Car and engine plants check castings and welded parts by scanning their surfaces beside the line. A builder of measuring cells needs six-axis arms that each carry a laser line scanner around such parts. An optical tracker outside the cell measures where the scanner is, so the arm only has to bring it there. The tracker must see at least three infrared lights from the front and from either side.

No lead may hang outside the outline of forearm and wrist, where it would catch on the part. People work nearby, so ISO 10218-1 applies. The arm must hold its pose when power fails and know its position after a shutdown. An overrun at full speed must be caught mechanically on the first three joints. It bolts to pedestals that the plants already own, and must also take their other tools.

The maker is a machine builder. It has no budget for steel moulds or press tools, and cuts no gears but spur gears.

| Target | Limit |
|---|---|
| Yearly volume | 300 |
| Payload | 10 kg, centred up to 100 mm ahead of the tool face and 50 mm off its axis |
| Reach, turning axis to wrist centre | 2,009 mm |
| Speed | first three joints 150°/s, last three 350°/s |
| Travel | base ±150°, forearm roll ±180°, wrist bend ±120°, tool turn ±240° |
| Repeatability | ±0.2 mm |
| Mass with scanner | 280 kg |
| Foot | within 400 mm square; four M16 on a 300 mm square |
| Tool face | 63 mm pilot, eight M4 and a 4 mm dowel on a 56 mm circle |
| Scanner stand-off | 150 ± 50 mm |
| Supply | 200 V three-phase, 3 kW |
| Protection of the arm | IP54 |
| Production cost, without cabinet | €30,000 |

# The design

**Ten kilos, two metres out**

I set the shoulder 150 mm ahead of the turning axis, make the upper arm 790 mm long, and run a 1,040 mm forearm 250 mm above the elbow axis. That reaches 150 + 790 + √(1040² + 250²) = 2,010 mm.

The tool face lies 100 mm beyond the wrist centre. Stretched out, the payload alone loads the shoulder with 10 × 9.81 × 2.06 = 202 N m. With the links I estimate 860 N m, still to be weighed. A 2.5 kW servo on a 137:1 cycloidal reducer gives 7.96 × 137 × 0.85 = 926 N m continuously and 2.5 times that at peak. This is only 7% in hand. A spring balancer would relieve the motor, but it adds pivots and another part to service, so I save weight instead. If the weighed links ask for more than 926 N m, the shoulder needs the balancer or a larger motor after all.

The castings beyond the shoulder are therefore of A356 aluminium; iron would weigh about 2.7 times as much. The upper arm is a box about 124 by 100 mm with 12 mm walls, and bends at less than 20 MPa under the peak 2,315 N m. Base and turret load neither shoulder nor elbow, so they are cast iron.

The elbow has a 1 kW servo and 161:1, which gives 3.18 × 161 × 0.8 = 409 N m against an estimated 300. The base joint uses the shoulder's motor again. On the axis it would block the cables, which would then have to sweep round the base. So it stands 105 mm to one side and drives a 108-tooth hollow gear, and eight cables rise through a 56 mm tube. With the reducer behind it the ratio is 121:1, for 787 N m.

**A lead through three turning joints**

An outside hose along the forearm is simple, but the brief rules it out. The scanner's lead has to pass through the roll joint and the wrist.

For the roll joint I consider a hollow cycloidal reducer like the one in the base. That one passes 66 mm but is 250 mm across, while the elbow head is a 200 mm octagon. A hypoid ring gear with a 70 mm bore fits, at 25:1 behind a 20:60 spur pair. A 500 W motor then gives 1.59 × 75 × 0.55 = 65 N m.

The bend and tool-turn motors could sit behind the elbow and drive through concentric tubes. Round a 50 mm conduit, two tubes with 3 mm walls and 2 mm gaps need 74 mm, and the forearm's bore is 70. I put two 250 W motors in the forearm instead, beside the lead's tunnel. They weigh 1 kg each and cost the elbow only about 2 × 9.81 × 0.8 = 16 N m.

The wrist's gear case stands on one side, which leaves the other side open for the lead. The bend joint, at 120:1, gives 0.4 × 120 × 0.63 = 30 N m; the payload asks for 10 × 9.81 × 0.206 = 20. The tool turn gives 15 N m against 5.

Roll and tool turn twist the scanner's lead by up to 200 + 270 = 470° either way. It lies in four slack turns along the conduit. The motors' leads turn only with the roll. They are flat cables, wound a little over three times round an 80 mm hub in a 166 mm chamber.

A bevel pair ends the tool drive, and no reduction follows it to hide its play. I order it with 0.05 mm of backlash at most. On its 34.5 mm pitch radius that is ±0.07 mm at 100 mm from the axis.

**Three hundred a year without steel moulds**

Die casting is out. Milling the upper arm from solid would start with a block of about 67 kg. Sand castings suit the volume and the price; they ask for 1.2° of draft, 3 mm of stock on machined faces, and sections that are ridged at the parting.

The shop turns, hobs, hardens and grinds the spur gears in 16MnCr5. It cannot cut the hypoid and bevel teeth, so a gear cutter supplies those as lapped sets, and a shim behind each gear sets its mesh. Most covers are laser-cut sheet. The scanner's shells and the cable hub are printed in PA12, which needs no mould.

Price also decides what I leave out. The tracker measures the scanner, so the joints need no second encoders at their outputs. Base and shoulder share one motor type, and the two wrist drives share motor and spur gears.

Each servo has a spring-applied brake. Four D cells keep the absolute encoders alive during a shutdown.

**When a joint runs away**

A stop that stays elastic in a full-speed crash would be huge. Mine stand the drive's peak torque, then bend or crush, and are replaced. The base has an S355 tongue, which a stiff dog meets at ±171°. The shoulder's forward stop is an aluminium tube: 2,315 N m over 178 mm is 13 kN, or 57 MPa in its 228 mm² section. With the arm's weight it is at most 78 MPa, and 1050-H14 yields at 85 or more.

The shoulder's rear stop is a 22 mm pin of quenched and tempered 42CrMo4. The force is 2,315 / 0.108 = 21.4 kN, 26 mm from the root, so the stress is 531 MPa against a yield of 750. If the arm's weight adds to the drive, it rises to 729 MPa. That is almost no margin, even for a part that is meant to be sacrificed. The pin folds only when its whole section yields, though: at 750 × 22³ / 6 = 1,331 N m, against (2,315 + 860) / 0.108 × 0.026 = 764 N m at its root. So the neck stays at 22 mm, since a thicker one would load socket and block harder in an overrun. As it folds, they take at least 1,331 / 0.026 = 51 kN. That is at the steel's least yield; its strength may reach 1,200 MPa, and then the pin bears up to 1,200 × 22³ / 6 = 2,130 N m and loads them with 82 kN. Whether the iron round the socket and the aluminium under the block stand that has to be worked out before release. After a full-speed overrun the block and its screws are replaced with it, and the pin's socket and the reducer are inspected. A similar pin with a 15 mm neck stops the elbow both ways. Its strength is still to be calculated, and so is whether the tube and both pins can take up the arm's energy at full speed.

**Scanner in sight**

A milled 6061 frame holds laser and camera, because their angle is the measurement. They stand 50 mm apart, and with the camera tilted 15° its axis meets the laser sheet 150 mm below the window. Eight pins carry three emitters each. Three pins point to each side, so three tip lights face a tracker there, and more are in view from the front. An adapter bolts the scanner to the tool face.

**Putting it together**

The base gets its cable tube and connector panel first. The turret comes down complete with its reducers and motors, and is bolted from below through the base's hatch. Upper arm, elbow and wrist unit follow as finished groups. Then the wrist motors are plugged in through a window in the forearm, which a cover closes. Adapter and scanner come last.

For service, five M6 free the wrist unit from the tube. Three screws free the pipe in the roll joint, so that the motors' plugs can pass.

**Against the brief**

- **Payload:** to be tested. Continuous torques cover it on every joint but the shoulder, where 7% over an estimate proves nothing until the links are weighed. At peak, the bend drive's pinion thrusts with about (75 − 8) / 0.020 = 3.4 kN (the other 8 N m come from its side force) on the plate that retains its bearings. Between the nearest screws, 41 mm apart, that is 3.4 × 41 / 4 = 35 N m on some 17 mm of width. A 3 mm plate would see 1,370 MPa, so it is 5 mm thick and of 450 HB wear steel, which yields at about 1,100; the thrust alone makes 490 MPa. Its screws bend it further, over the 0.2 mm by which the bearings stand proud, to about 750 MPa. That clamps them with 5 kN, so the thrust doesn't lift them. I would test this piece first.
- **Reach:** met, 2,010 mm.
- **Speed:** to be tested. The ratios are chosen for 175 to 195°/s and 400 to 600°/s, but the first four motors must then run at 3,900 to 5,000 rpm, above their rated 3,000, and the bend motor at 8,000, which is its limit. What torque they have left there must be worked out from their makers' curves.
- **Travel:** to be tested with the leads in place. The joints allow base ±170°, roll ±200°, bend ±140° and tool turn ±270°, but with the scanner on, its lead's loop meets the forearm before 140° of bend.
- **Repeatability:** to be tested.
- **Mass:** to be weighed; I expect about 252 kg.
- **Foot:** met, 346 mm across on the given bolts. The main socket's levers overhang the 400 mm square by 9 mm at the rear, above the foot.
- **Tool face:** met, with a 63 mm pilot, and eight M4 and a 4 mm dowel on a 56 mm circle.
- **Leads within the outline:** missed just ahead of the tool face, where the scanner's lead leaves the adapter and loops up to about 130 mm from the tool's axis to reach its plug. Along forearm and wrist it is met with the wrist straight, and to be tested when it is bent. The scanner's socket must move to the middle of its rear, so that the lead stays inside the adapter; the hub and the adapter body behind it then need wider bores for the lead's plug, and the hub a ring of screws instead of its central one.
- **Lights in view:** met, three from each side and more from the front.
- **Stand-off:** the axes cross at 150 mm; the ±50 mm is to be tested.
- **Supply:** 200 V met. The 3 kW is to be tested, since the motors' ratings add up to 7 kW and rely on not all working at once. Lifting the stretched arm at 150°/s takes 860 × 2.62 / 0.85 = 2.7 kW at the shoulder alone, so the controller must cap the total.
- **IP54:** to be tested. Lip seals, gaskets and a bulkhead provide for it on the arm; the scanner is not sealed to it.
- **Brakes, position memory, stops and ISO 10218-1:** to be tested, the stops only after their open sums are done.
- **Cost:** not costed. Sand castings, shared motors and single encoders serve it.
- **Volume:** 300 a year suits these processes. They need patterns for the castings and cheap steel-rule dies for the gaskets, but no steel mould or press tool.

I have yet to draw one change: the model that follows still has the looped lead. That holds up its release, and so do the open sums for the stops of shoulder and elbow, because people work nearby.

design.py (build123d, millimetres) builds the pieces and their assembly, and ends with product, the parts list, where each made piece names the folder of its shop programs. Its other words: bodies: what moves as one, the first standing still; joins: how the copies of a body hold; joints: a tree, each at 0 in the pose drawn; stops: copies that meet at the end of a range; couples: gears, screws, belts and cables; cables: drawn only; order: each copy with the way it comes from, and how far; show: about six seconds of the product at work; stands: false if it is held, hung or bolted down; mounted: what a wall, door or bench holds; yearly: how many are made in a year; spec: the ratings, loads, sizes and flows of such a product; drives: what moves each axis; tools: tool points with their payload; unit: two parts of one bought reducer or screw; tolerances: datums, sizes and fits that matter, by piece. Part 1 of 5:

FILE: design.py
"""Six-axis hollow-wrist arm, 10 kg at 2009 mm, with a tracked laser line scanner.

Each link has a frame of its own: x forward, y to the robot's left, z up, with the robot upright.
Castings and plates are drawn in their link's frame; turned and bought parts along their own z.
"""

import math
from collections import defaultdict
from functools import cache
from typing import NamedTuple

from build123d import *


# ---------------------------------------------------------------- axes

SHOULDER_X, SHOULDER_Z = 150, 525
UPPER_ARM = 790
ELBOW_OFFSET = 250
FOREARM = 1040
WRIST = 100
POSE = {"J1": 0, "J2": 28.5, "J3": 10.5, "J4": 12, "J5": -35, "J6": 0}
RANGE = {"J1": (-170, 170), "J2": (-100, 160), "J3": (-205, 85), "J4": (-200, 200), "J5": (-140, 140), "J6": (-270, 270)}

FRAME = {"base": Rot(0, 0, -90)}
FRAME["turret"] = FRAME["base"] * Rot(0, 0, POSE["J1"])
FRAME["upper arm"] = FRAME["turret"] * Pos(SHOULDER_X, 0, SHOULDER_Z) * Rot(0, POSE["J2"], 0)
FRAME["elbow"] = FRAME["upper arm"] * Pos(0, 0, UPPER_ARM) * Rot(0, POSE["J3"], 0)
FRAME["forearm"] = FRAME["elbow"] * Pos(0, 0, ELBOW_OFFSET) * Rot(POSE["J4"], 0, 0)
FRAME["wrist"] = FRAME["forearm"] * Pos(FOREARM, 0, 0) * Rot(0, POSE["J5"], 0)
FRAME["flange"] = FRAME["wrist"] * Pos(WRIST, 0, 0) * Rot(POSE["J6"], 0, 0)

# ---------------------------------------------------------------- shop sizes

STOCK = 3  # on machined faces of castings
DRAFT = math.tan(math.radians(1.2))
SPOT = 2  # depth of a spot face
LEAD = 0.5  # lead-in chamfers
EDGE_BREAK = 0.4  # the programs cut it on the large castings' faces, and what runs out on the cast skin is filed; small pieces are tumbled; none is drawn
DRILL_POINT = math.tan(math.radians(20))
SLIP = 0.04  # off the diameter of a pilot or spigot
PILOT_PLAY, TIGHT = 0.03, 0.02  # off a motor's or reducer's pilot; off a pressed bearing's seat, and on a diamond pin's shank
PILOT_ROOM = 0.2  # on a pilot bore that only guides its spigot onto two pins
# Where two pins locate a piece, a round dowel places it and a diamond pin clocks it; that takes up 0.1 to 0.15 between the holes
DIAMOND_LAND, DIAMOND_WAIST = 0.2, 0.6  # as shares of the pin's diameter
SHRINK, SLEEVE_SHRINK = 0.04, 0.09  # interference of a ring that goes on hot: on ground steel, and on a milled casting
CUP_PRESS = 0.04  # a drawn cup takes its size from its bore
NIP = 0.2  # a clamped bearing ring stands so far out of its seat
SHIM = 0.5  # nominal; each is chosen on the bench, for the contact pattern and backlash of its gears
GASKET, GASKET_GAP, THIN_GASKET, THIN_GASKET_GAP = 3, 2.4, 1.5, 1.2  # sheet rubber, free and squeezed
FOAM, FOAM_GAP = 2, 1.4  # closed-cell sheet, free and squeezed
CORD_SEAT, THIN_CORD_SEAT = 1.15, 0.75  # depth for an O-ring's cord of 1.5, and of 1
PITCH = {3: 0.5, 4: 0.7, 5: 0.8, 6: 1, 8: 1.25, 10: 1.5, 12: 1.75, 16: 1.5, 58: 1}
CORE_DRILL = {3: 2.5, 4: 3.3, 5: 4.2, 6: 5, 8: 6.8, 10: 8.5, 12: 10.2, 16: 14.5, 58: 57}
CLEAR = {3: 3.4, 4: 4.5, 5: 5.5, 6: 6.6, 8: 9, 10: 11}
HEAD = {3: 5.5, 4: 7, 5: 8.5, 6: 10, 8: 13, 10: 16}
HEX_KEY = {3: 2.5, 4: 3, 5: 4, 6: 5, 8: 6, 10: 8}
UP, DOWN = (Align.CENTER, Align.CENTER, Align.MIN), (Align.CENTER, Align.CENTER, Align.MAX)
WAYS = {"+X": (1, 0, 0), "-X": (-1, 0, 0), "+Y": (0, 1, 0), "-Y": (0, -1, 0), "+Z": (0, 0, 1), "-Z": (0, 0, -1)}
CENTRE = (0, 0)


# ---------------------------------------------------------------- sketches and features
# On a face square to an axis, a place is given by the two other coordinates, in the order x, y, z.


def plane(way, level):
    return {"X": Plane.YZ.offset(level), "Y": Plane.XZ.offset(-level), "Z": Plane.XY.offset(level)}[way[-1]]


def spot(way, level, about=CENTRE):
    return plane(way, level).from_local_coords(tuple(about))


def on(way, level, about=CENTRE, angle=0):
    """A place on a face: its z along way, its x turned by angle from the face's first coordinate."""
    toward = spot(way, 0, polar(1, angle))
    return Plane(spot(way, level, about), toward, WAYS[way]).location


def polar(r, angle, about=CENTRE):
    return about[0] + r * math.cos(math.radians(angle)), about[1] + r * math.sin(math.radians(angle))


def circle_of(count, d, start=0, about=CENTRE):
    return [polar(d / 2, start + 360 * k / count, about) for k in range(count)]


def grid(us, vs):
    return [(u, v) for u in us for v in vs]


def oblong(u0, u1, v0, v1, r=0):
    return [(u0, v0, r), (u1, v0, r), (u1, v1, r), (u0, v1, r)]


def square(side, about=CENTRE, r=0):
    return oblong(about[0] - side / 2, about[0] + side / 2, about[1] - side / 2, about[1] + side / 2, r)


def disc(d, about=CENTRE):
    return square(d, about, d / 2)


def octagon(flats, about=CENTRE, r=0):
    return [(*polar(flats / 2 / math.cos(math.pi / 8), 22.5 + 45 * k, about), r) for k in range(8)]


def both_sides(half):
    """An outline that is symmetric about its first axis, from its upper half."""
    return [*half, *[(c[0], -c[1], *c[2:]) for c in half[::-1] if c[1]]]


def corner_ways(corners):
    """Each corner with its size (radius or chamfer) and the unit ways to the corners before and after it."""
    points = [Vector(*c[:2]) for c in corners]
    for k, c in enumerate(corners):
        yield points[k], c[2] if len(c) > 2 else 0, (points[k - 1] - points[k]).normalized(), (points[(k + 1) % len(points)] - points[k]).normalized()


def outline(corners, at=Plane.XY):
    """A sketch from corners (u, v) or (u, v, radius)."""
    turns = []
    for point, r, back, ahead in corner_ways(corners):
        half = math.acos(max(-1, back.dot(ahead))) / 2
        run = r / math.tan(half)
        turns.append((point + back * run, point + (back + ahead).normalized() * (r / math.sin(half) - r) if r else None, point + ahead * run))
    edges = []
    for (start, middle, end), following in zip(turns, turns[1:] + turns[:1]):
        if middle is not None:
            edges.append(Edge.make_three_point_arc(start, middle, end))
        if (following[0] - end).length > 1e-6:
            edges.append(Edge.make_line(end, following[0]))
    return at * Face(Wire(edges))


def inset(corners, by):
    """The same outline, smaller all round."""
    sense = math.copysign(1, sum(a[0] * b[1] - a[1] * b[0] for a, b in zip(corners, corners[1:] + corners[:1])))
    out = []
    for point, r, back, ahead in corner_ways(corners):
        first, second = Vector(back.Y, -back.X) * sense, Vector(-ahead.Y, ahead.X) * sense
        moved = point + (first + second) * (by / (1 + first.dot(second)))
        convex = math.copysign(1, ahead.cross(back).Z * sense)
        out.append((moved.X, moved.Y, max(r - by * convex, 0.5) if r else 0))
    return out


def chamfered(profile):
    """A turned profile (r, z) or (r, z, chamfer), with its chamfers written out."""
    out = []
    for point, c, back, ahead in corner_ways(profile):
        out += [point + back * c, point + ahead * c] if c else [point]
    return [(p.X, p.Y) for p in out]


def half_section(profile):
    return outline(chamfered(profile), Plane.XZ)


def tube_profile(bore, outside, length, c=0.3, drilled=False):
    edge = 0 if drilled else c
    return [(bore / 2, 0, edge), (outside / 2, 0, c), (outside / 2, length, c), (bore / 2, length, edge)]


def turned(profile, at=Location()):
    """A round body, to be added to a piece or cut from it."""
    return at * Solid.revolve(outline(profile, Plane.XZ), 360, Axis.Z)


def lofted(axis, rows):
    """A body through outlines: rows of (level, corners)."""
    return Solid.make_loft([outline(corners, plane(axis, level)).outer_wire() for level, corners in rows], ruled=True)


def drafted(axis, corners, low, parting, high, edges=(0, 0)):
    """A prism of a casting: widest at the parting, with draft both ways and the end edges rounded."""
    body = lofted(axis, [(level, inset(corners, DRAFT * abs(level - parting))) for level in sorted({low, parting, high})])
    for end, r in zip((0, -1), edges):
        if r:
            body = body.fillet(r, body.faces().sort_by(Axis((0, 0, 0), WAYS["+" + axis]))[end].edges())
    return body


def prism(axis, corners, low, high):
    return Solid.extrude(outline(corners, plane(axis, low)), Vector(WAYS["+" + axis]) * (high - low))


class Flat(NamedTuple):
    """A milled face or pocket, reached from way: all within corners is taken away down to level, but for a round spigot (d, about)."""

    way: str
    level: float
    corners: list
    height: float = 8
    spigot: tuple = None

    def rooms(self):
        area = outline(self.corners, plane(self.way, self.level))
        if self.spigot:
            d, about = self.spigot
            area = area.make_holes([Wire.make_circle(d / 2, Plane(on(self.way, self.level, about)))])
        return [Solid.extrude(area, Vector(WAYS[self.way]) * self.height)]


class Bore(NamedTuple):
    """A stepped bore: steps of (d, depth from the mouth) or (d, depth, lead-in)."""

    way: str
    level: float
    about: tuple
    steps: list

    def rooms(self):
        profile, top = [(0, 0)], 0
        for d, depth, *lead in self.steps:
            profile += [(d / 2 + lead[0], -top), (d / 2, -top - lead[0])] if lead else [(d / 2, -top)]
            profile.append((d / 2, -depth))
            top = depth
        return [turned(profile + [(0, -top)], on(self.way, self.level, self.about))]


class Lead(NamedTuple):
    """The lead-in chamfer on the end of a milled spigot, or on the far end of a bore."""

    way: str
    level: float
    about: tuple
    d: float
    bore: bool = False

    def rooms(self):
        r, out = self.d / 2, -1 if self.bore else 1
        return [turned([(r - out * (LEAD + 0.1), 0.1), (r + out * 0.1, 0.1), (r + out * 0.1, -LEAD - 0.1)], on(self.way, self.level, self.about))]


class Holes(NamedTuple):
    """A pattern of holes. kind: drill, ream, tap (blind), nut (tapped through) or sunk (for countersunk screws of size d); seat: a counterbore (d, depth)."""

    way: str
    level: float
    spots: list
    d: float
    depth: float
    kind: str = "drill"
    seat: tuple = None

    def rooms(self):
        r = CLEAR[self.d] / 2 if self.kind == "sunk" else self.d / 2
        profile = [(0, 0), (r, 0), (r, -self.depth)]
        if self.seat:
            profile[:2] = [(0, STOCK), (self.seat[0] / 2, STOCK), (self.seat[0] / 2, -self.seat[1]), (r, -self.seat[1])]
        if self.kind == "sunk":
            profile[1:2] = [(1.12 * self.d, 0), (r, r - 1.12 * self.d)]
        if self.kind == "tap":
            core = CORE_DRILL[self.d] / 2
            profile += [(core, -self.depth), (core, -self.depth - 2 * PITCH[self.d])]
        if self.kind == "ream":
            profile += [(r - 0.1, -self.depth), (r - 0.1, -self.depth - 0.55)]
        point = 0 if self.kind in ("nut", "sunk") else profile[-1][0] * DRILL_POINT
        return [turned(profile + [(0, profile[-1][1] - point)], on(self.way, self.level, about)) for about in self.spots]


def machine(cuts):
    """Takes faces and pockets, then bores, then holes out of the piece that is being built."""
    for kinds in ((Flat,), (Bore, Lead), (Holes,)):
        if rooms := [room for cut in cuts if isinstance(cut, kinds) for room in cut.rooms()]:
            add(rooms, mode=Mode.SUBTRACT)


class Gear(NamedTuple):
    """Involute spur teeth from z = start to end, with a gap on +x."""

    module: float
    teeth: int
    start: float
    end: float

    @property
    def tip(self):
        return self.module * (self.teeth + 2) / 2

    @property
    def backlash(self):
        return 0.05 * self.module

    def cut(self):
        m, pressure = self.module, math.radians(20)
        pitch = m * self.teeth / 2
        base, root = pitch * math.cos(pressure), pitch - 1.25 * m
        involute = lambda r: math.tan(a := math.acos(min(1, base / r))) - a
        half_gap = lambda r: math.degrees((math.pi * m / 2 + self.backlash) / 2 / pitch + involute(r) - involute(pitch))
        foot = root + 0.4 * m
        radii = [foot + (self.tip + 0.2 - foot) * k / 4 for k in range(5)]
        flanks = [Edge.make_spline([Vector(*polar(r, side * half_gap(r))) for r in radii]) for side in (1, -1)]
        gap = Face(Wire([*flanks, Edge.make_three_point_arc(flanks[0] @ 0, (root, 0), flanks[1] @ 0), Edge.make_line(flanks[0] @ 1, flanks[1] @ 1)]))
        extrude([Pos(Z=self.start) * Rot(Z=360 * k / self.teeth) * gap for k in range(self.teeth)], self.end - self.start, (0, 0, 1), mode=Mode.SUBTRACT)


class Keyway(NamedTuple):
    """A DIN 6885 keyway on +x, through a bore from z = start to end."""

    bore: float
    width: float
    start: float
    end: float

    @property
    def top(self):
        return self.bore / 2 + 0.4 * self.width + 0.2

    def cut(self):
        extrude(outline(oblong(0, self.top, -self.width / 2, self.width / 2), Plane.XY.offset(self.start)), self.end - self.start, (0, 0, 1), mode=Mode.SUBTRACT)


class Sheet(NamedTuple):
    """A sheet piece: its flat face (corners run anticlockwise, underside at z = 0), holes (spots, d), windows, and flanges (from, to, angle, length) that fold up from its edges."""

    thickness: float
    corners: list
    holes: list
    windows: list = []
    flanges: list = []

    def build(self):
        t = self.thickness
        extrude(outline(self.corners), t, (0, 0, 1))
        for start, end, angle, length in self.flanges:
            along = Vector(*end) - Vector(*start)
            bend, way = (0, 2 * t), Vector(*polar(length, angle))
            with BuildSketch(Plane(Vector(*end), Vector(along.Y, -along.X), -along)) as section:
                with BuildLine():
                    inner, outer = [ThreePointArc(*[polar(r, a - 90, bend) for a in (0, angle / 2, angle)]) for r in (t, 2 * t)]
                    Polyline(inner @ 1, inner @ 1 + way, outer @ 1 + way, outer @ 1)
                    Line(inner @ 0, outer @ 0)
                make_face()
            extrude(section.sketch, along.length, -along)
        for corners in self.windows:
            extrude(outline(corners), t, (0, 0, 1), mode=Mode.SUBTRACT)
        for spots, d in self.holes:
            with Locations(*spots):
                Hole(d / 2, t)


# ---------------------------------------------------------------- catalogue sizes of the drives


class Motor(NamedTuple):
    """An AC servo with brake, absolute encoder and an oil seal on its shaft. Its flange is at z = 0, its shaft points to +z, its sockets to +x."""

    flange: float
    ear: float
    pilot: float
    pilot_high: float
    circle: float
    screw: int
    shaft: float
    collar: float
    reach: float
    key: float
    end_screw: int
    length: float
    cap: float
    cap_long: float

    def bolts(self, about=CENTRE):
        return circle_of(4, self.circle, 45, about)


SERVO_130 = Motor(130, 14, 110, 5, 145, 8, 19, 15, 55, 6, 6, 210, 80, 34)
SERVO_90 = Motor(90, 10, 80, 3, 100, 6, 14, 7, 40, 5, 5, 150, 64, 28)
SERVO_60 = Motor(60, 7, 50, 3, 70, 5, 9, 10, 30, 3, 3, 104, 50, 24)
SERVO_40 = Motor(40, 5, 30, 2.5, 46, 3, 8, 14, 25, 2, 3, 120, 36, 24)


class Reducer(NamedTuple):
    """A two-stage cycloidal reducer with main bearings. The case's flange bears at z = 0 and its body lies below; the carrier's output face is at z = output."""

    outside: float
    flange: float
    body: float
    deep: float
    case_circle: float
    case_screw: int
    carrier: float
    output: float
    output_circle: float
    output_screw: int
    output_count: int
    hollow: float
    face_seal: float
    dowel: int
    dowel_circle: float

    def case_bolts(self, about=CENTRE):
        return circle_of(16, self.case_circle, 11.25, about)

    def output_bolts(self, about=CENTRE):
        return circle_of(self.output_count, self.output_circle, 180 / self.output_count, about)

    def dowels(self, about=CENTRE):
        return circle_of(2, self.dowel_circle, 90, about)


J1_REDUCER = Reducer(250, 60, 210, 6, 228, 8, 184, 67, 152, 10, 12, 82, 126, 10, 152)
J2_REDUCER = Reducer(204, 22, 166, 52, 184, 8, 140, 28, 112, 10, 12, 36, 80, 10, 112)
J3_REDUCER = Reducer(160, 28, 124, 38, 142, 6, 100, 34, 62, 8, 12, 28, 38, 8, 85)
J1_RATIO, J2_RATIO, J3_RATIO = 35.75, 137, 161
BEVEL_MODULE, BEVEL_PINION, BEVEL_WHEEL, BEVEL_FACE = 1.5, 31, 46, 6  # straight teeth of 20 degrees, with the module at the heel
BEVEL_BACKLASH = 0.05  # of the pair, at the heel; no reduction follows it, so it is the play of the flange
J4_HYPOID, J5_HYPOID, J6_HYPOID, J6_BEVEL = 25, 72, 23, BEVEL_WHEEL / BEVEL_PINION
DOWEL_DEEP = 12  # on each side of a reducer's output face
DOWEL_POSITION = 0.1  # the zone of a carrier's dowel holes, which are reamed in one set-up with its pilot

# ---------------------------------------------------------------- base

FOOT, FOOT_EAR, FOOT_HIGH, FOOT_RELIEF = 343, 96, 22, 5
ANCHORS = grid((-150, 150), (-150, 150))  # M16 anchors on a 300 mm square
BASE_CONE, BASE_SHOULDER, BASE_TOP, BASE_WALL = (173, 146), 232, 236, 20
BASE_FRONT, BASE_REAR, BASE_BOX, BASE_BOX_TOP = 156, -165, 118, 203
BASE_CEILING, BASE_FLOOR = 208, 26
HATCH, HATCH_RECESS, HATCH_SEAT, HATCH_BOLTS = 264, 300, 10, circle_of(8, 283, 22.5)  # the opening underneath
BASE_EARTH = (0, 50)
# The stops are made to bend or crush, and are replaced after an overrun. The J1 tongue and dog and the blocks on the upper arm are each keyed by a dowel of 16 and held by two M10 of class 10.9
KEY_PIN, KEY_PIN_LONG, STOP_SCREW_SEAT = 16, 30, (17, 10.5)
# The J1 stop: a soft tongue on the front of the base, and a stiff dog under the rear of the turret
# The tongue stands the drive's 14 kN, yields at 39 kN and takes 1040 J, the stretched arm at full speed with 10 kg, in a bend of 53 degrees; the dog leaves it at 70.
DOG_INNER, DOG_THICK, DOG_SEAT, DOG_BOLTS, DOG_HALF, DOG_KEY_DEEP = 127, 24, 214, (-30, 30), 43, 18
DOG_RADIUS = DOG_INNER + DOG_THICK / 2
# Zero marks: at 0 degrees a gauge pin passes both holes of J1, J2 and J3, and the two dimples of J4, J5 and J6 stand in line
J1_ZERO, J2_ZERO, J3_ZERO, DIMPLE = (0, -134), 110, 89, (3, 0.6)
J1_SPIGOT, J1_TUBE_SEAT = 120, 222
J1_TUBE_BOLTS = circle_of(4, 76, 45)
J1_OUTLET, J1_INLET, J3_OUTLET = (-52, 0), (-60, -40), (-45, 0)  # grease ports
J1_DRAIN_X, J1_DRAIN = -149, (0, 219)  # the outlet is cross-drilled to the rear wall
PANEL_WINDOW = oblong(-85, 85, 55, 175, 12)
PANEL_BOLTS = grid((-96, 96), (45, 115, 185)) + grid((0,), (45, 185))
BASE_CUTS = [
    Flat("-Z", 0, square(FOOT + 10)),
    Holes("-Z", BASE_CEILING - SPOT, J1_REDUCER.output_bolts(), CLEAR[10], BASE_TOP - BASE_CEILING + SPOT, seat=(20, SPOT)),
    Bore("-Z", 0, CENTRE, [(HATCH_RECESS, HATCH_SEAT)]),
    Holes("-Z", HATCH_SEAT, HATCH_BOLTS, 5, 12, "tap"),
    Holes("-Z", BASE_CEILING - SPOT, [BASE_EARTH], 4, 12, "tap", (12, SPOT)),
    Flat("+Z", BASE_TOP, disc(210)),
    Flat("+Z", DOG_SEAT, oblong(DOG_INNER - 1, 175, -DOG_HALF - 7, DOG_HALF + 7, 8.5), 30),
    Holes("+Z", DOG_SEAT, grid((DOG_RADIUS,), DOG_BOLTS), 10, 23, "tap"),
    Holes("+Z", DOG_SEAT, [(DOG_RADIUS, 0)], KEY_PIN, DOG_KEY_DEEP, "ream"),
    Holes("+Z", BASE_TOP, J1_REDUCER.dowels(), J1_REDUCER.dowel, DOWEL_DEEP, "ream"),
    Holes("+Z", BASE_SHOULDER, [J1_ZERO], 6, 10),
    Bore("+Z", BASE_TOP, CENTRE, [(J1_SPIGOT + PILOT_ROOM, 6, LEAD), (90, BASE_TOP - J1_TUBE_SEAT, LEAD), (56, 31)]),
    Holes("+Z", J1_TUBE_SEAT, J1_TUBE_BOLTS, 4, 10, "tap"),
    Holes("+Z", BASE_TOP - 6, [J1_OUTLET], 10, 16),
    *[Bore("+Z", FOOT_HIGH, about, [(32, SPOT)]) for about in ANCHORS],
]
BASE_CLAMPS = Holes("+Z", BASE_TOP + STOCK, circle_of(4, J1_REDUCER.output_circle, 30) + circle_of(4, J1_REDUCER.output_circle, 60), 6.6, 34)  # the casting is screwed down by these, outside the seal
FOOT_PINS = Holes("+Z", FOOT_HIGH, grid((-112, 112), (-158, 158)), 8, FOOT_HIGH + STOCK)  # for locating pins
BASE_JIG_HOLES = [BASE_CLAMPS, FOOT_PINS, Holes("+Z", FOOT_HIGH, ANCHORS, 18, FOOT_HIGH + STOCK), Holes("-X", BASE_REAR, PANEL_BOLTS, 5, 12, "tap")]
BASE_JIG_HOLES += [Holes("-X", J1_DRAIN_X, [J1_DRAIN], CORE_DRILL[10], J1_OUTLET[0] - 2 - J1_DRAIN_X), Holes("-X", J1_DRAIN_X, [J1_DRAIN], 10, 15, "tap")]


@cache
def base_skin():
    low, high = BASE_CONE
    with BuildPart() as skin:
        add(turned([(0, FOOT_RELIEF), (low, FOOT_RELIEF), (high, BASE_SHOULDER, 8), (100, BASE_SHOULDER), (98, BASE_TOP + STOCK), (0, BASE_TOP + STOCK)]))
        add(drafted("Z", oblong(120, 159, -46, 46, 8), 60, 60, DOG_SEAT + STOCK))  # the front wall runs up to the stop
        add(lofted("Z", [(z, oblong(BASE_FRONT - DRAFT * z, 200, -150, 150)) for z in (0, 250)]), mode=Mode.SUBTRACT)
        add(drafted("Z", oblong(BASE_REAR - 6, -60, -BASE_BOX - 4, BASE_BOX + 4, 10), FOOT_RELIEF, FOOT_RELIEF, BASE_BOX_TOP, (0, 4)))
        reach = (FOOT - FOOT_EAR) / 2
        blend = turned([(0, FOOT_HIGH - 6), (189, FOOT_HIGH - 6), (188, FOOT_HIGH - 1), (174, FOOT_HIGH + 4, 14), (165, FOOT_HIGH + 30), (0, FOOT_HIGH + 30)])
        for about in grid((-reach, reach), (-reach, reach)):
            add(blend & drafted("Z", square(FOOT_EAR - 8, about, 14), FOOT_RELIEF, FOOT_RELIEF, 60))
            add(drafted("Z", square(FOOT_EAR + 1, about, 18), -STOCK, FOOT_RELIEF, FOOT_HIGH, (0, 3)))
    return skin.part


@cache
def base_core():
    low, high = (r - BASE_WALL for r in BASE_CONE)
    with BuildPart() as core:
        add(turned([(0, -STOCK), (low + 1, -STOCK), (high + 3, BASE_CEILING - SPOT, 12), (0, BASE_CEILING - SPOT)]))
        add(prism("Z", oblong(BASE_FRONT - BASE_WALL - 3, 200, -150, 150), -10, 220), mode=Mode.SUBTRACT)
        add(prism("Y", [(134, 130), (124, 172), (124, 220), (200, 220), (200, 130)], -48, 48), mode=Mode.SUBTRACT)  # leaves a pad behind the stop
        add(drafted("Z", oblong(BASE_REAR + BASE_WALL + 1, -60, -BASE_BOX + 12, BASE_BOX - 12, 10), -STOCK, -STOCK, BASE_BOX_TOP - BASE_WALL, (0, 6)))
        add(turned(oblong(HATCH / 2, 220, -10, BASE_FLOOR)), mode=Mode.SUBTRACT)
        add(prism("X", PANEL_WINDOW, BASE_REAR, BASE_REAR + 30))
        add(prism("X", oblong(-130, 130, 30, 210), BASE_REAR - 10, BASE_REAR))  # forms the connector plate's seat
    return core.part


@cache
def make_base():
    with BuildPart() as base:
        add(base_skin())
        add(base_core(), mode=Mode.SUBTRACT)
        machine(BASE_CUTS + BASE_JIG_HOLES)
    return base.part


# ---------------------------------------------------------------- turret

TURRET_FOOT = BASE_TOP + J1_REDUCER.output
TURRET_DECK, SKIRT = 385, 160
J2_AXIS = (SHOULDER_X, SHOULDER_Z)
J2_FACE, J2_MOTOR_FACE = -96, 8
J1_WHEEL_TEETH, J1_PINION_TEETH = Gear(1.5, 108, 0, 14), Gear(1.5, 32, 23, 41)
J1_MOTOR = (0, J1_WHEEL_TEETH.module * (J1_WHEEL_TEETH.teeth + J1_PINION_TEETH.teeth) / 2)
J1_WHEEL_Z, J1_BEARING_Z, J1_SEAL_Z = 330, 350, 369
J1_CASE_BOLTS = [b for b in J1_REDUCER.case_bolts() if math.dist(b, J1_MOTOR) > 35]
UPRIGHT = [(40, 307), (160, 307, 8), (253, 478, 40), (253, 628, 80), (47, 628, 80)]
UPRIGHT_FLARE = [(-70, 290), (108, 290), (106, 352), (50, 478), (34, 530), (34, 650), (-70, 650)]
SKIRT_BOSSES, SKIRT_HOLE_Z = (-53, 53), 318  # tapped for the fork brackets
EYEBOLTS = {641: (SHOULDER_X, -26), 357: (-113, 47)}  # M12 for the two lifting eyes, by the height of the cast faces that their seats are sunk into
NECK_TOP, NECK_BORE, GLAND_BOLTS = TURRET_DECK - 2, 68, [polar(44, 150), polar(44, 285)]
STOP_HALF, STOP_X = 16, 42  # half the width of a stop block, and where the blocks stand on the upper arm


class StopPin(NamedTuple):
    """A tough steel pin that stands its drive's peak, and bends in an overrun at speed; its stouter shank sits in the casting, and a buffer sleeve stretched over its end takes light touches."""

    shank: float
    deep: float
    d: float
    out: float
    buffer: float
    buffer_long: float

    @property
    def profile(self):
        return [(0, -self.deep), (self.shank / 2, -self.deep, LEAD), (self.shank / 2, 0), (self.d / 2 + 1, 0.6), (self.d / 2, 2.5), (self.d / 2, self.out, 1), (0, self.out)]


# One pin stops J2 rearward, and one stops J3 both ways
J2_PIN, J3_PIN = StopPin(32, 56, 22, 35, 30, 20), StopPin(26, 39, 15, 30, 24, 26)
J2_STOP_PIN, J2_PIN_FACE = (62, 415), -80
J2_PIN_PAD = oblong(J2_STOP_PIN[0] - 23, J2_STOP_PIN[0] + 34, 340, 456, 14)  # it stands on the skirt and runs up into the shoulder
# J2, forward: a tube of soft aluminium on a lug of the skirt stands the drive's peak, and crushes in an overrun at speed
CRUSH_D, CRUSH_LONG, CRUSH_BORE, CRUSH_FLOOR, CRUSH_ANGLE, CRUSH_LEVER, CRUSH_Y = 20, 34, 10.5, 4, RANGE["J2"][1] + 1.5, 178, -113
CRUSH_AT = Pos(SHOULDER_X, 0, SHOULDER_Z) * Rot(0, CRUSH_ANGLE, 0) * Pos(STOP_X + STOP_HALF + CRUSH_LONG, CRUSH_Y, CRUSH_LEVER) * on("-X", 0)  # its seat; z points at the block
CRUSH_SCREW = Holes("+Z", 0, [CENTRE], 6, 14, "tap")
by_crush = lambda out, down, r=0: (*tuple((CRUSH_AT * Pos(0, -down, out)).position)[::2], r)
DECK_RELIEF = [(-75, -60), (41, -60), (41, 34.5), (73, 34.5), (73, 46), (-75, 46)]  # under the motor, where no cutter reaches
CABLE_PAD, CABLE_PLATE_BOLTS = 344, grid((-116, -94), (-108,))
J1_INLET_SEAT = 361
TURRET_CLAMP_SEAT, TURRET_CLAMP, TURRET_CLAMP_BOLTS = 42, (-24, 520), (-27, 27)  # the harness is clamped on the back of the shoulder
TURRET_CLAMPS = [polar(146, angle) for angle in (125, 152, 203, 214)]  # the casting is screwed down by these
TURRET_CUTS = [
    Holes("-Z", TURRET_FOOT, TURRET_CLAMPS, 8, 48),
    Flat("-Z", TURRET_FOOT, oblong(-190, 190, -190, 190), 10),
    Bore("-Z", TURRET_FOOT, CENTRE, [(J1_REDUCER.body, 7, LEAD), (172, 45), (95 - TIGHT, J1_BEARING_Z + 10 - TURRET_FOOT, LEAD), (80, J1_SEAL_Z - TURRET_FOOT, LEAD), (NECK_BORE, TURRET_DECK - TURRET_FOOT)]),
    Holes("-Z", TURRET_FOOT, J1_CASE_BOLTS, 8, 17, "tap"),
    Holes("-Z", TURRET_FOOT, grid((-DOG_RADIUS,), DOG_BOLTS), 10, 23, "tap"),
    Holes("-Z", TURRET_FOOT, [(-DOG_RADIUS, 0)], KEY_PIN, DOG_KEY_DEEP, "ream"),
    Holes("-Z", TURRET_FOOT, [J1_ZERO], 6, 52),
    Flat("+Z", TURRET_DECK, oblong(-80, 72, 36, 185), 9),
    *[Holes("+Z", z, [about], 12, 24, "tap", (30, 4)) for z, about in EYEBOLTS.items()],
    Holes("+Z", NECK_TOP, GLAND_BOLTS, 4, 8, "tap"),
    Flat("+Z", CABLE_PAD, oblong(-140, -82, -140, -96, 6.5), 16),
    Bore("+Z", TURRET_DECK, J1_MOTOR, [(SERVO_130.pilot, 6, LEAD)]),
    Holes("+Z", TURRET_DECK, SERVO_130.bolts(J1_MOTOR), 8, 19, "tap"),
    Holes("+Z", CABLE_PAD, CABLE_PLATE_BOLTS, 6, 12, "tap"),
    Holes("+Z", J1_INLET_SEAT + STOCK, [J1_INLET], 6, 17, "nut", (13, STOCK)),
    Flat("-Y", J2_FACE, disc(216, J2_AXIS)),
    Bore("-Y", J2_FACE, J2_AXIS, [(J2_REDUCER.body, J2_REDUCER.deep + 4, LEAD), (SERVO_130.pilot, J2_MOTOR_FACE + STOCK - J2_FACE)]),
    Holes("-Y", J2_FACE, J2_REDUCER.case_bolts(J2_AXIS), 8, 19, "tap"),
    Bore("-Y", J2_PIN_FACE, J2_STOP_PIN, [(J2_PIN.shank + SLIP, J2_PIN.deep, LEAD)]),
    Flat("-Y", CRUSH_Y + CRUSH_D / 2 + 4, [by_crush(0, -34, 8.5), by_crush(0, 40), by_crush(40, 40), by_crush(40, -34)], 30),
    Holes("-Y", J2_FACE + 2, [(SHOULDER_X, SHOULDER_Z + J2_ZERO)], 6, 12),
    *[Holes(way, side * (SKIRT + 1), grid(SKIRT_BOSSES, (SKIRT_HOLE_Z,)), 10, 18, "tap") for way, side in (("-Y", -1), ("+Y", 1))],
    Flat("+Y", J2_MOTOR_FACE, square(140, J2_AXIS, 11), 70),
    Lead("+Y", J2_MOTOR_FACE, J2_AXIS, SERVO_130.pilot, bore=True),
    Holes("+Y", J2_MOTOR_FACE, SERVO_130.bolts(J2_AXIS), 8, 19, "tap"),
    Flat("+Y", -60, oblong(15, TURRET_CLAMP_SEAT, TURRET_CLAMP[1] - 25, TURRET_CLAMP[1] + 25), 75),
]
TURRET_JIG_HOLES = [Holes("-X", TURRET_CLAMP_SEAT, [(TURRET_CLAMP[0] + y, TURRET_CLAMP[1]) for y in TURRET_CLAMP_BOLTS], 4, 11, "tap"), Holes("+X", 252, [(-50, 482)], 5, 10, "tap")]  # for the user's cable clip


@cache
def turret_skin():
    low, deck = TURRET_FOOT - 2 * STOCK, TURRET_DECK + 2 * STOCK
    with BuildPart() as skin:
        add(turned([(0, low), (SKIRT, low), (SKIRT, 326, 10), (130, 356, 14), (56, 366, 6), (52, deck), (0, deck)]))
        add(drafted("Y", oblong(-70, 70, low - 5, deck + 5), 0, 0, 173, (0, 0)) & prism("Z", oblong(-80, 80, -20, 172, 20), low, deck) & turned([(0, low), (SKIRT - 2, low), (SKIRT + 1, 330), (172, 356), (190, 372), (190, deck), (0, deck)]))
        for x in SKIRT_BOSSES:
            add(drafted("Y", oblong(x - 17, x + 17, low - 5, 334, 8), -SKIRT - 1, 0, SKIRT + 1, (3, 3)))
        add(drafted("Y", oblong(-128, -82, 318, CABLE_PAD + 5, 5), -120, 0, 0, (2, 0)))
        add(drafted("Y", oblong(120, 166, low - 5, 352, 5), -72, 0, 0, (4, 0)))
        add(drafted("Y", [by_crush(STOCK + 2, -16, 4), by_crush(STOCK + 2, 17, 4), (88, 307, 4), (88, 340, 4)], CRUSH_Y - 11, 0, 0, (2, 0)))  # lug of the crush tube
        add(prism("X", [(-190, low + 3.5), (0, low), (190, low + 3.5), (190, deck - 3.5), (0, deck), (-190, deck - 3.5)], -200, 200), mode=Mode.INTERSECT)
        add(drafted("Y", UPRIGHT, -62, 0, 34, (8, 22)))
        flare = drafted("Y", [(74, 308), (159, 308, 8), (252, 478, 40), (252, 540), (222, 540), (222, 484), (150, 352, 20), (74, 352)], 0, 0, 110)
        add(flare & prism("X", UPRIGHT_FLARE, 0, 300))
        add(drafted("Y", disc(208, J2_AXIS), J2_FACE - STOCK, 0, 0))
        add(drafted("Y", oblong(118, 182, 600, 641, 4), -52, 0, 0, (2, 0)))
        add(drafted("Y", oblong(SHOULDER_X - 11, SHOULDER_X + 11, 600, 643.5, 5), J2_FACE + 2, 0, 0))  # zero-mark nose
        add(drafted("Y", J2_PIN_PAD, J2_PIN_FACE, 0, 0, (2, 0)))
        add(drafted("Y", oblong(TURRET_CLAMP_SEAT - STOCK - 1, 60, TURRET_CLAMP[1] - 12, TURRET_CLAMP[1] + 12, 3), -58, 0, 10))  # pad of the harness clamp
    return skin.part


@cache
def turret_core():
    with BuildPart() as core:
        add(turned([(0, 290), (82, 290), (82, 344, 6), (43, 344), (43, 356), (30, 356), (30, 400), (0, 400)]))
        add(turned([(0, 316), (24, 316), (28, 326), (48, 326, 8), (48, 400), (0, 400)], Pos(*J1_MOTOR)))
        add(prism("Z", DECK_RELIEF, NECK_TOP, 400))
        add(turned([(0, -105), (79, -105), (79, -44, 6), (48, -44), (48, 11), (0, 11)], on("+Y", 0, J2_AXIS)))
        add(prism("Y", square(144, J2_AXIS, 12), J2_MOTOR_FACE + STOCK, 70))
        add(prism("Y", [(78, 366, 8), (150, 366, 20), (188, 436, 6), (78, 436, 8)], -44, 60))
        add(drafted("Y", disc(J2_PIN.shank + 14, J2_STOP_PIN), J2_PIN_FACE, J2_PIN_FACE, J2_PIN_FACE + J2_PIN.deep + 8, (0, 5)), mode=Mode.SUBTRACT)  # leaves a boss for the stop pin
    return core.part


@cache
def make_turret():
    with BuildPart() as turret:
        add(turret_skin())
        add(turret_core(), mode=Mode.SUBTRACT)
        machine(TURRET_CUTS + TURRET_JIG_HOLES)
        add([CRUSH_AT * room for room in CRUSH_SCREW.rooms()], mode=Mode.SUBTRACT)
    return turret.part


# ---------------------------------------------------------------- upper arm

J2_OUTPUT, J3_FACE = J2_FACE - J2_REDUCER.output, -100
J3_OUTPUT = J3_FACE - J3_REDUCER.output
J3_AXIS = (0, UPPER_ARM)
ARM_PARTING, ARM_OUTER, ARM_WALL = -145, -226, 12
LOW_HUB, LOW_HUB_FACE, LOW_WEB = 118, -198, -146
TOP_HUB, TOP_HUB_FACE, TOP_WEB = 80, -186, -153
ARM_ROWS = [(20, 114, -196, -124), (75, 98, -200, -125), (197, 62, ARM_OUTER, -126), (660, 62, ARM_OUTER, -132), (715, 70, ARM_OUTER, -132), (786, 78, -185, -132)]  # z, half width, outer and inner face
ARM_POCKET = [(-80, -80, 80), (80, -80, 80), (80, 24, 60), (30, 150, 12), (-30, 150, 12), (-80, 24, 60)]
ARM_PORTS, ARM_SLOTS = (225, 430, 628), ((245, 340), (525, 620))
ARM_COVER_BOLTS = grid((-15, 15), (205, 642))
ARM_COVER_SEAT = ARM_OUTER + SPOT
ARM_CAP_BOLTS = circle_of(3, 86, 90)
ARM_HOLD_DOWN = Holes("+Y", J2_OUTPUT, grid((-12, 12), (132, 270, 325, 540, 592, 675)), 6.6, 25)  # the casting is screwed down by these, from hub to hub
ARM_JIG_HOLES = [ARM_HOLD_DOWN, Holes("-Y", ARM_OUTER, grid((-12, 12), (675,)), 6.6, ARM_WALL + 2)]
CLAMP_MIDDLE, CLAMP_HIGH, HARNESS_PITCH, HARNESS_CLAMPS, HARNESS_BOLTS, HARNESS_BOLT_SEAT, PORT_D = 14, 22, 11, (375, 490), (-21, 21), 16, 56
HARNESS_Y, LOW_CLAMP, TOP_CLAMP, ARM_EARTH = ARM_COVER_SEAT - CLAMP_MIDDLE, (-46, ARM_PORTS[0]), (0, 572), (-46, 266)
COVER_LUGS = grid((-39, 39), (210, 610))
GREASE_PORTS = grid((-30, 30), (0,))
LOW_SEAT, TOP_SEAT, J2_REAR_STOP_X = -129, -134, -59
STOPS = [(STOP_X, 186, LOW_SEAT), (J2_REAR_STOP_X, 121, LOW_SEAT), (STOP_X, 687, TOP_SEAT), (-STOP_X, 687, TOP_SEAT)]  # x, z and seat of the blocks of J2 and J3
STOP_LONG, STOP_BOLTS, STOP_KEY, STOP_KEY_DEEP = 52, grid((4,), (-15, 15)), [(-4, 0)], 15  # the screws stand near the flank that is struck
on_stop = lambda spots, x, z: [(x + math.copysign(1, x) * u, z + v) for u, v in spots]
BUMPER, NOSE_FACE = (40, 246), -162
CABLE_PORTS = [(ARM_PORTS[0], LOW_SEAT), (ARM_PORTS[2], TOP_SEAT)]
ARM_CUTS = [
    Flat("+Y", J2_OUTPUT + 3, disc(2 * LOW_HUB + 6)),
    Flat("+Y", J3_OUTPUT + 3, disc(2 * TOP_HUB + 6, J3_AXIS)),
    Bore("+Y", J2_OUTPUT + 3, CENTRE, [(J2_REDUCER.carrier + PILOT_ROOM, 3, LEAD)]),
    Bore("+Y", J3_OUTPUT + 3, J3_AXIS, [(J3_REDUCER.carrier + PILOT_ROOM, 3, LEAD)]),
    *[Flat("+Y", seat, oblong(*sorted(x + math.copysign(1, x) * out for out in (-STOP_HALF - 1, 46)), z - STOP_LONG / 2 - 1, z + STOP_LONG / 2 + 1, 7), 12) for x, z, seat in STOPS],
    Flat("+Y", LOW_SEAT, oblong(-80, LOW_CLAMP[0] + 11, LOW_CLAMP[1] - 30, ARM_EARTH[1] + 11, 7)),
    Flat("+Y", TOP_SEAT, oblong(-30, 30, TOP_CLAMP[1] - 11, TOP_CLAMP[1] + 11, 7)),
    Holes("+Y", TOP_SEAT, grid(HARNESS_BOLTS, TOP_CLAMP[1:]), 4, 11, "nut"),
    Holes("+Y", LOW_SEAT, [*[(LOW_CLAMP[0], LOW_CLAMP[1] + dz) for dz in HARNESS_BOLTS], ARM_EARTH], 4, 11, "tap"),
    Holes("+Y", J2_OUTPUT, J2_REDUCER.dowels(), J2_REDUCER.dowel, DOWEL_DEEP, "ream"),
    Holes("+Y", J3_OUTPUT, J3_REDUCER.dowels(J3_AXIS), J3_REDUCER.dowel, DOWEL_DEEP, "ream"),
    Holes("+Y", J2_OUTPUT + 3, [(0, J2_ZERO)], 6, 29),
    Flat("+Y", NOSE_FACE, oblong(-30, 30, UPPER_ARM + TOP_HUB + 0.5, 910), 30),
    Holes("+Y", NOSE_FACE, [(0, UPPER_ARM + J3_ZERO)], 4, 17),
    *[Holes("+Y", seat, on_stop(STOP_BOLTS, x, z), 10, 22, "tap") for x, z, seat in STOPS],
    *[Bore("+Y", seat, *on_stop(STOP_KEY, x, z), [(KEY_PIN, STOP_KEY_DEEP, LEAD)]) for x, z, seat in STOPS],
    *[Bore("+Y", seat + STOCK, (0, z), [(PORT_D + 6, STOCK), (PORT_D, 16)]) for z, seat in CABLE_PORTS],
    Bore("+Y", LOW_SEAT + STOCK, BUMPER, [(22, STOCK)]),
    Holes("+Y", LOW_SEAT, [BUMPER], 8, 12, "tap"),
    Holes("+Y", J2_OUTPUT, J2_REDUCER.output_bolts(), CLEAR[10], J2_OUTPUT - LOW_WEB + SPOT),
    Holes("+Y", J2_OUTPUT, GREASE_PORTS, 6, J2_OUTPUT - LOW_WEB + SPOT, "nut"),
    Holes("+Y", J3_OUTPUT, [J3_AXIS], 6, J3_OUTPUT - TOP_WEB + STOCK, "nut"),  # grease inlet
    Holes("+Y", J3_OUTPUT, J3_REDUCER.output_bolts(J3_AXIS), CLEAR[8], J3_OUTPUT - TOP_WEB + STOCK),
    Bore("-Y", LOW_WEB - SPOT, CENTRE, [(140, SPOT)]),
    Holes("-Y", ARM_OUTER - 14, [(x, z + dz) for x, z in COVER_LUGS for dz in (-14, 14)], 4, 8, "tap"),
    *[Bore("-Y", ARM_OUTER, about, [(12, SPOT)]) for about in ARM_COVER_BOLTS],
    *[Flat("-Y", ARM_COVER_SEAT, oblong(-30, 30, z - 11, z + 11, 6.5), 4) for z in HARNESS_CLAMPS],
    Holes("-Y", ARM_COVER_SEAT, grid(HARNESS_BOLTS, HARNESS_CLAMPS), 4, ARM_WALL - SPOT, "nut"),
    Flat("-Y", TOP_HUB_FACE + 2, disc(94, J3_AXIS), 16),
    Bore("-Y", TOP_HUB_FACE + 2, J3_AXIS, [(78, TOP_WEB - TOP_HUB_FACE - 2)]),
    Holes("-Y", TOP_HUB_FACE + 2, [(x, UPPER_ARM + z) for x, z in ARM_CAP_BOLTS], 3, 8, "tap"),
    Holes("-Y", ARM_COVER_SEAT, ARM_COVER_BOLTS, 5, ARM_WALL - SPOT, "nut"),
]


def arm_section(half, outer, inner):
    side = [(half - 18, outer, 8), (half - DRAFT * (ARM_PARTING - outer), outer + 14, 8), (half, ARM_PARTING), (half - 1, inner, 7)]
    return side + [(-c[0], *c[1:]) for c in side[::-1]]


def arm_hub(r, face, inner, bevel, about):
    lean = lambda y: r - DRAFT * abs(y - ARM_PARTING)
    return turned([(0, face), (r - bevel, face, 6), (lean(face + bevel), face + bevel + 2, 10), (r, ARM_PARTING), (lean(inner), inner), (0, inner)], on("+Y", 0, about))

@cache
def upper_arm_skin():
    with BuildPart() as skin:
        add(lofted("Z", [(z, arm_section(*sizes)) for z, *sizes in ARM_ROWS]))
        add(arm_hub(LOW_HUB, LOW_HUB_FACE, J2_OUTPUT + 3 + STOCK, 18, CENTRE))
        add(arm_hub(TOP_HUB, TOP_HUB_FACE, J3_OUTPUT + 3 + STOCK, 12, J3_AXIS))
        for side in (-1, 1):
            add(drafted("Y", square(32, (side * 101, 0), 5), LOW_HUB_FACE - 1, ARM_PARTING, ARM_PARTING, (3, 0)))
        for x, z in COVER_LUGS:
            add(drafted("Y", oblong(x - 6, x + 6, z - 36, z + 36, 4), ARM_OUTER - 14, ARM_OUTER + 10, ARM_OUTER + 10, (2, 0)))
        add(drafted("Y", oblong(-8, 8, UPPER_ARM + 60, UPPER_ARM + J3_ZERO + 6, 4), -178, ARM_PARTING, ARM_PARTING + 8))  # zero-mark nose
        add(lofted("Y", [(LOW_WEB - SPOT, ARM_POCKET), (-240, inset(ARM_POCKET, -3))]), mode=Mode.SUBTRACT)
        add(turned([(0, 0), (35, 0, 3), (36.5, TOP_WEB - TOP_HUB_FACE), (0, TOP_WEB - TOP_HUB_FACE)], on("-Y", TOP_WEB - STOCK, J3_AXIS)), mode=Mode.SUBTRACT)
        notch = oblong(-47, 47, 724, 900, 10)
        add(lofted("Y", [(TOP_HUB_FACE, notch), (-240, inset(notch, -2))]), mode=Mode.SUBTRACT)
    return skin.part


@cache
def upper_arm_core():
    rooms = [(168, 54, -205, -138), (197, 50, -214, -138), (660, 50, -214, -144), (710, 56, -214, -144)]
    with BuildPart() as core:
        add(lofted("Z", [(z, [(-half, outer, 16), (half, outer, 16), (half, inner - 30, 8), (20, inner, 8), (-20, inner, 8), (-half, inner - 30, 8)]) for z, half, outer, inner in rooms]))
        add(prism("Z", oblong(-48, 48, -173, -152, 10), 700, 738))
        for z in ARM_PORTS:
            add(prism("Y", disc(52, (0, z)), -160, -110))
        for low, high in ARM_SLOTS:
            add(prism("Y", oblong(-21, 21, low, high, 14), -245, -200))
    return core.part


@cache
def make_upper_arm():
    with BuildPart() as arm:
        add(upper_arm_skin())
        add(upper_arm_core(), mode=Mode.SUBTRACT)
        machine(ARM_CUTS + ARM_JIG_HOLES)
    return arm.part


# ---------------------------------------------------------------- elbow casing

J4_AXIS = (0, ELBOW_OFFSET)
ELBOW_PARTING = J3_MOTOR_FACE = -30
HEAD_FLATS, HEAD_REAR, HEAD_KNEE, HEAD_FRONT, NOSE_FLATS = 200, 78, 168, 205, 162
J4_BEARING_X, J4_BEARING_WIDE, J4_BEARING_D, J4_BEARING_BORE = 160, 22, 146, 76
J4_SEAT = J4_BEARING_X + J4_BEARING_WIDE
J4_OUTER_BOLTS, J4_INNER_BOLTS = circle_of(8, 134, 22.5), circle_of(8, 86, 22.5)
J4_SEAL_X, CHAMBER_D = 100, 166  # behind the seal lies the room of the flat cables
REAR_COVER_BOLTS = circle_of(8, 186, 22.5)
J4_PINION_TEETH, J4_WHEEL_TEETH = Gear(1, 20, 9, 21), Gear(1, 60, 0, 8)
J4_SHAFT = (134, 30)
J4_MOTOR = (J4_SHAFT[0], J4_SHAFT[1] + (J4_PINION_TEETH.teeth + J4_WHEEL_TEETH.teeth) / 2)
GEARBOX_FOOT, J4_STACK_LOW, J4_STACK_HIGH = 90, 118, 172
J4_RETAINER_BOLTS = circle_of(4, 53, 45)
J4_PLATE_BOLTS, J4_PLATE_DOWELS = grid((98, 170), (6, 110)), grid((96, 172), (62,))
J4_COVER_BOLTS = grid((50, 113), (98,))
COVER_PAD, COVER_PAD_BOLT = -25, (171, 42)
SHELF_TOP, JUNCTION_BOLTS = 100, [(-12, 16), (44, 31)]
SHELF_REAR, ELBOW_CLAMP = -96, (-84, 21)
SIGHT_GLASS, SIGHT_SEAT, FILLER, J3_STOP_PIN = (150, ELBOW_OFFSET + 33), 110, (153, 0), (109, 63)
J3_PIN_BOSS, J3_PIN_BOSS_END = J3_PIN.shank / 2 + 12, J3_FACE + J3_PIN.deep + 9
INLET_X, INLET_SLOT, INLET_BOLTS = (HEAD_REAR + J4_SEAL_X) / 2, 9, (-22, 22)  # the flat cables are laid into a slot that the rear cover closes
INLET_WAY = [(110, -INLET_SLOT / 2), (110, INLET_SLOT / 2), (60, INLET_SLOT / 2), (60, -30), (76, -30, 10), (88, -INLET_SLOT / 2, 12)]  # rounded where the cables bend over it
CHEEK_HOLES, CHEEK_TAPS = [(131, 20), (143, 38)], [(139, 4), (151, 22)]
RAIL_TOP = ELBOW_OFFSET + HEAD_FLATS / 2 + 6
CHEEK = [(-84, -84, 84), (30, -84, 60), (134, -46, 10), (168, 40, 20), (168, 135), (80, 135), (80, 106, 10), (-46, 100, 8), (-84, 40, 60)]
CHEEK_REAR, GEARBOX_REAR = CHEEK[0][0], 84
ELBOW_CLAMPS = grid((-15, 112), (122,))  # the casting is screwed down on its milled nose by these, while the J4 seats are bored
ELBOW_JIG_HOLES = [Holes("-X", CHEEK_REAR, [J3_OUTLET], 5, 48), Holes("-X", CHEEK_REAR, [J3_OUTLET], 6, 10, "tap"), Holes("-X", GEARBOX_REAR, ELBOW_CLAMPS, 6.6, 65)]
ELBOW_CUTS = [
    Flat("-Y", J3_FACE, disc(172)),
    Bore("-Y", J3_FACE, CENTRE, [(J3_REDUCER.body, J3_REDUCER.deep + 4, LEAD), (SERVO_90.pilot, J3_MOTOR_FACE + STOCK - J3_FACE, LEAD)]),
    Holes("-Y", J3_FACE, J3_REDUCER.case_bolts(), 6, 16, "tap"),
    Bore("-Y", J3_FACE + 3, J3_STOP_PIN, [(J3_PIN.shank + SLIP, J3_PIN.deep, LEAD)]),
    Holes("-Y", J3_FACE + 3, [(0, J3_ZERO)], 4, 10),
    Holes("-Y", J3_FACE + 3, CHEEK_HOLES, 6.6, 14),
    Holes("-Y", J3_FACE + 3, CHEEK_TAPS, 5, 7, "tap"),
    Flat("+Y", J3_MOTOR_FACE, square(104, CENTRE, 12)),
    Lead("+Y", J3_MOTOR_FACE, CENTRE, SERVO_90.pilot, bore=True),
    Holes("+Y", J3_MOTOR_FACE, SERVO_90.bolts(), 6, 17, "tap"),
    Bore("+Y", COVER_PAD + STOCK, COVER_PAD_BOLT, [(20, STOCK)]),
    Holes("+Y", COVER_PAD, [COVER_PAD_BOLT], 4, 10, "tap"),
    Flat("+Y", SIGHT_SEAT, disc(34, SIGHT_GLASS)),
    Holes("+Y", SIGHT_SEAT, [SIGHT_GLASS], CORE_DRILL[16], 50),
    Holes("+Y", SIGHT_SEAT, [SIGHT_GLASS], 16, 12, "tap"),
    Holes("+Y", HEAD_FLATS / 2, [(INLET_X, ELBOW_OFFSET + z) for z in INLET_BOLTS], 4, 10, "tap"),
    Flat("-X", HEAD_REAR, oblong(-120, 120, 140, 370), 8),
    Flat("-X", J4_SEAL_X - 0.5, [(y, ELBOW_OFFSET + z, *r) for y, z, *r in INLET_WAY], 24),
    Bore("-X", HEAD_REAR, J4_AXIS, [(CHAMBER_D, J4_SEAL_X - HEAD_REAR), (150, J4_SEAL_X + 10 - HEAD_REAR, LEAD), (147, J4_BEARING_X - HEAD_REAR), (J4_BEARING_D, J4_SEAT - HEAD_REAR)]),
    Holes("-X", HEAD_REAR, [(y, ELBOW_OFFSET + z) for y, z in REAR_COVER_BOLTS], 4, 12, "tap"),
    Flat("+X", HEAD_FRONT, oblong(-110, 140, 80, 350), 8),
    Bore("+X", HEAD_FRONT, J4_AXIS, [(120, 10, LEAD), (112, HEAD_FRONT - J4_SEAT + 1)]),
    Holes("+X", HEAD_FRONT, [(y, ELBOW_OFFSET + z) for y, z in J4_OUTER_BOLTS], CLEAR[5], HEAD_FRONT - J4_SEAT, seat=(9, 6)),
    Holes("+X", HEAD_FRONT, J4_COVER_BOLTS, 4, 10, "tap"),
    Holes("+X", HEAD_FRONT, ELBOW_CLAMPS, 6.6, 62),
    Holes("+X", HEAD_FRONT, [(-65, ELBOW_OFFSET)], *DIMPLE),
    Flat("-Z", GEARBOX_FOOT, oblong(70, 220, -13, 145, 11), 16),
    Bore("-Z", GEARBOX_FOOT, J4_SHAFT, [(68, J4_STACK_LOW + NIP - GEARBOX_FOOT, LEAD), (42 - TIGHT, J4_STACK_HIGH - GEARBOX_FOOT, LEAD), (34, 104)]),
    Bore("-Z", GEARBOX_FOOT, J4_MOTOR, [(30, J4_STACK_LOW - GEARBOX_FOOT)]),
    Holes("-Z", J4_STACK_LOW + NIP, [(J4_SHAFT[0] + x, J4_SHAFT[1] + y) for x, y in J4_RETAINER_BOLTS], 4, 9, "tap"),
    Holes("-Z", GEARBOX_FOOT, J4_PLATE_BOLTS, 5, 13, "tap"),
    Holes("-Z", GEARBOX_FOOT, J4_PLATE_DOWELS, 4, 8, "ream"),
    Flat("+Z", RAIL_TOP, oblong(60, 140, -45, 45), 6),
    Flat("+Z", RAIL_TOP - 5, oblong(60, 150, -19, 19), 8),
    Holes("+Z", RAIL_TOP, grid((90, 122), (-26, 26)), 6, 10, "tap"),
    Holes("+Z", RAIL_TOP - 7, [FILLER], 16, 29, "nut", (22, 1)),
    Flat("+Z", SHELF_TOP, oblong(SHELF_REAR - 16, 64, -8, 70, 6.5), 6),
    Holes("+Z", SHELF_TOP, [(ELBOW_CLAMP[0], ELBOW_CLAMP[1] + y) for y in HARNESS_BOLTS], 4, 11, "tap"),
    Holes("+Z", SHELF_TOP, JUNCTION_BOLTS, 5, 10, "tap"),
]


def head_section(flats):
    """The octagon of the J4 head, ridged at the parting for draft."""
    half, flat = flats / 2, flats * 0.205
    upper = [(half, flat, 5), (flat, half - DRAFT * (flat - ELBOW_PARTING), 5), (ELBOW_PARTING, half), (-flat - 2, half - DRAFT * (flat + 2 + ELBOW_PARTING), 5), (-half, flat, 5)]
    return [(c[0], ELBOW_OFFSET + c[1], *c[2:]) for c in both_sides(upper)]


@cache
def elbow_skin():
    rear, front, p = HEAD_REAR - 2 * STOCK, HEAD_FRONT + 2 * STOCK, ELBOW_PARTING
    with BuildPart() as skin:
        add(lofted("X", [(rear, head_section(HEAD_FLATS)), (HEAD_KNEE, head_section(HEAD_FLATS)), (front, head_section(NOSE_FLATS - 6))]))
        add(drafted("Y", oblong(rear - 3, 134, 320, RAIL_TOP + STOCK, 3), -34, p, 34))  # equipment rails
        add(drafted("Y", oblong(rear - 3, 124, 128, 212, 5), -107, p, p, (3, 0)))  # side pad
        add(drafted("Y", oblong(GEARBOX_REAR, front + 3, GEARBOX_FOOT - 2 * STOCK, 133, 5), -48, p, 128, (3, 3)))  # spur gearbox
        add(prism("Z", [(rear + 3, -150), (rear, p), (rear + 3.6, 150), (front - 3.6, 150), (front, p), (front - 3, -150)], 0, 400), mode=Mode.INTERSECT)
        add(drafted("Y", oblong(85, 176, 110, 205, 8), -88, p, 72, (5, 8)))  # neck
        add(drafted("Y", CHEEK, J3_FACE + 3, p, p + STOCK, (3, 0)))
        add(drafted("Y", disc(165), J3_FACE - STOCK, p, p))
        add(drafted("Y", [(110, -40), (136, -44, 6), (204, 78, 6), (204, 208), (110, 208)], -62, p, p + 2, (3, 0)))  # gusset, which runs up to the nose beside the recess over the gearbox
        add(drafted("Y", disc(16, COVER_PAD_BOLT), p, p, COVER_PAD + STOCK))
        add(drafted("Y", disc(28, SIGHT_GLASS), 70, 70, SIGHT_SEAT + STOCK))
        add(drafted("Y", oblong(SHELF_REAR, 100, 76, SHELF_TOP + 4, 5), p, p, 49, (0, 3)))  # shelf
        add(drafted("Y", [(-22, 90), (26, 90), (10, 124, 5), (-8, 124, 5)], -88, p, p + 2))  # sling lug
    return skin.part


@cache
def elbow_core():
    with BuildPart() as core:
        add(turned([(0, 60), (CHAMBER_D / 2 - STOCK, 60), (CHAMBER_D / 2 - STOCK, J4_SEAL_X - STOCK, 3), (69, J4_SEAL_X - STOCK), (69, J4_SEAT - STOCK, 5), (52, J4_SEAT - STOCK), (52, 220), (0, 220)], on("+X", 0, J4_AXIS)))
        add(turned([(0, 70), (30, 70), (30, J4_STACK_LOW - STOCK, 4), (13, J4_STACK_LOW - STOCK), (13, 200), (0, 200)], Pos(*J4_SHAFT)))
        add(turned([(0, -115), (58, -115), (58, -61, 5), (34, -61), (34, -20), (0, -20)], on("+Y", 0)))
        add(prism("Y", [(88, -32, 8), (124, -28, 8), (152, 40, 20), (152, 74, 8), (62, 74, 6), (88, 30, 30)], -85, -20))
        add(prism("Y", oblong(97, 160, 60, 162, 12), -76, -34))
        add(turned([(0, J3_FACE), (J3_PIN_BOSS + 1, J3_FACE), (J3_PIN_BOSS, J3_PIN_BOSS_END, 5), (0, J3_PIN_BOSS_END)], on("+Y", 0, J3_STOP_PIN)), mode=Mode.SUBTRACT)  # leaves a boss for the stop pin
    return core.part


@cache
def make_elbow_casing():
    with BuildPart() as elbow:
        add(elbow_skin())
        add(elbow_core(), mode=Mode.SUBTRACT)
        machine(ELBOW_CUTS + ELBOW_JIG_HOLES)
    return elbow.part


# ---------------------------------------------------------------- forearm tube

ARM_HALF = 48  # half height of the forearm
ROOT_FLATS, ROOT_START, ROOT_END, FLARE_START, TUBE_FLANGE, TUBE_END = 104, 207, 338, 510, 570, 585
TUBE_BORE, TUBE_JOURNAL, J4_SEAL_LAND = 70, 96, 100
BODY_REAR_SIDE = -92
TUBE_BOLTS = grid((-58,), (-31, 31)) + grid((-79,), (-24, 24)) + [(55, 0)]
TUBE_DOWELS, TUBE_DOWEL_DEEP = grid((8,), (-41, 41)), 9  # the pins are pressed home in the tube
BRACKET_BOLTS = grid((-58, -70), (0,))
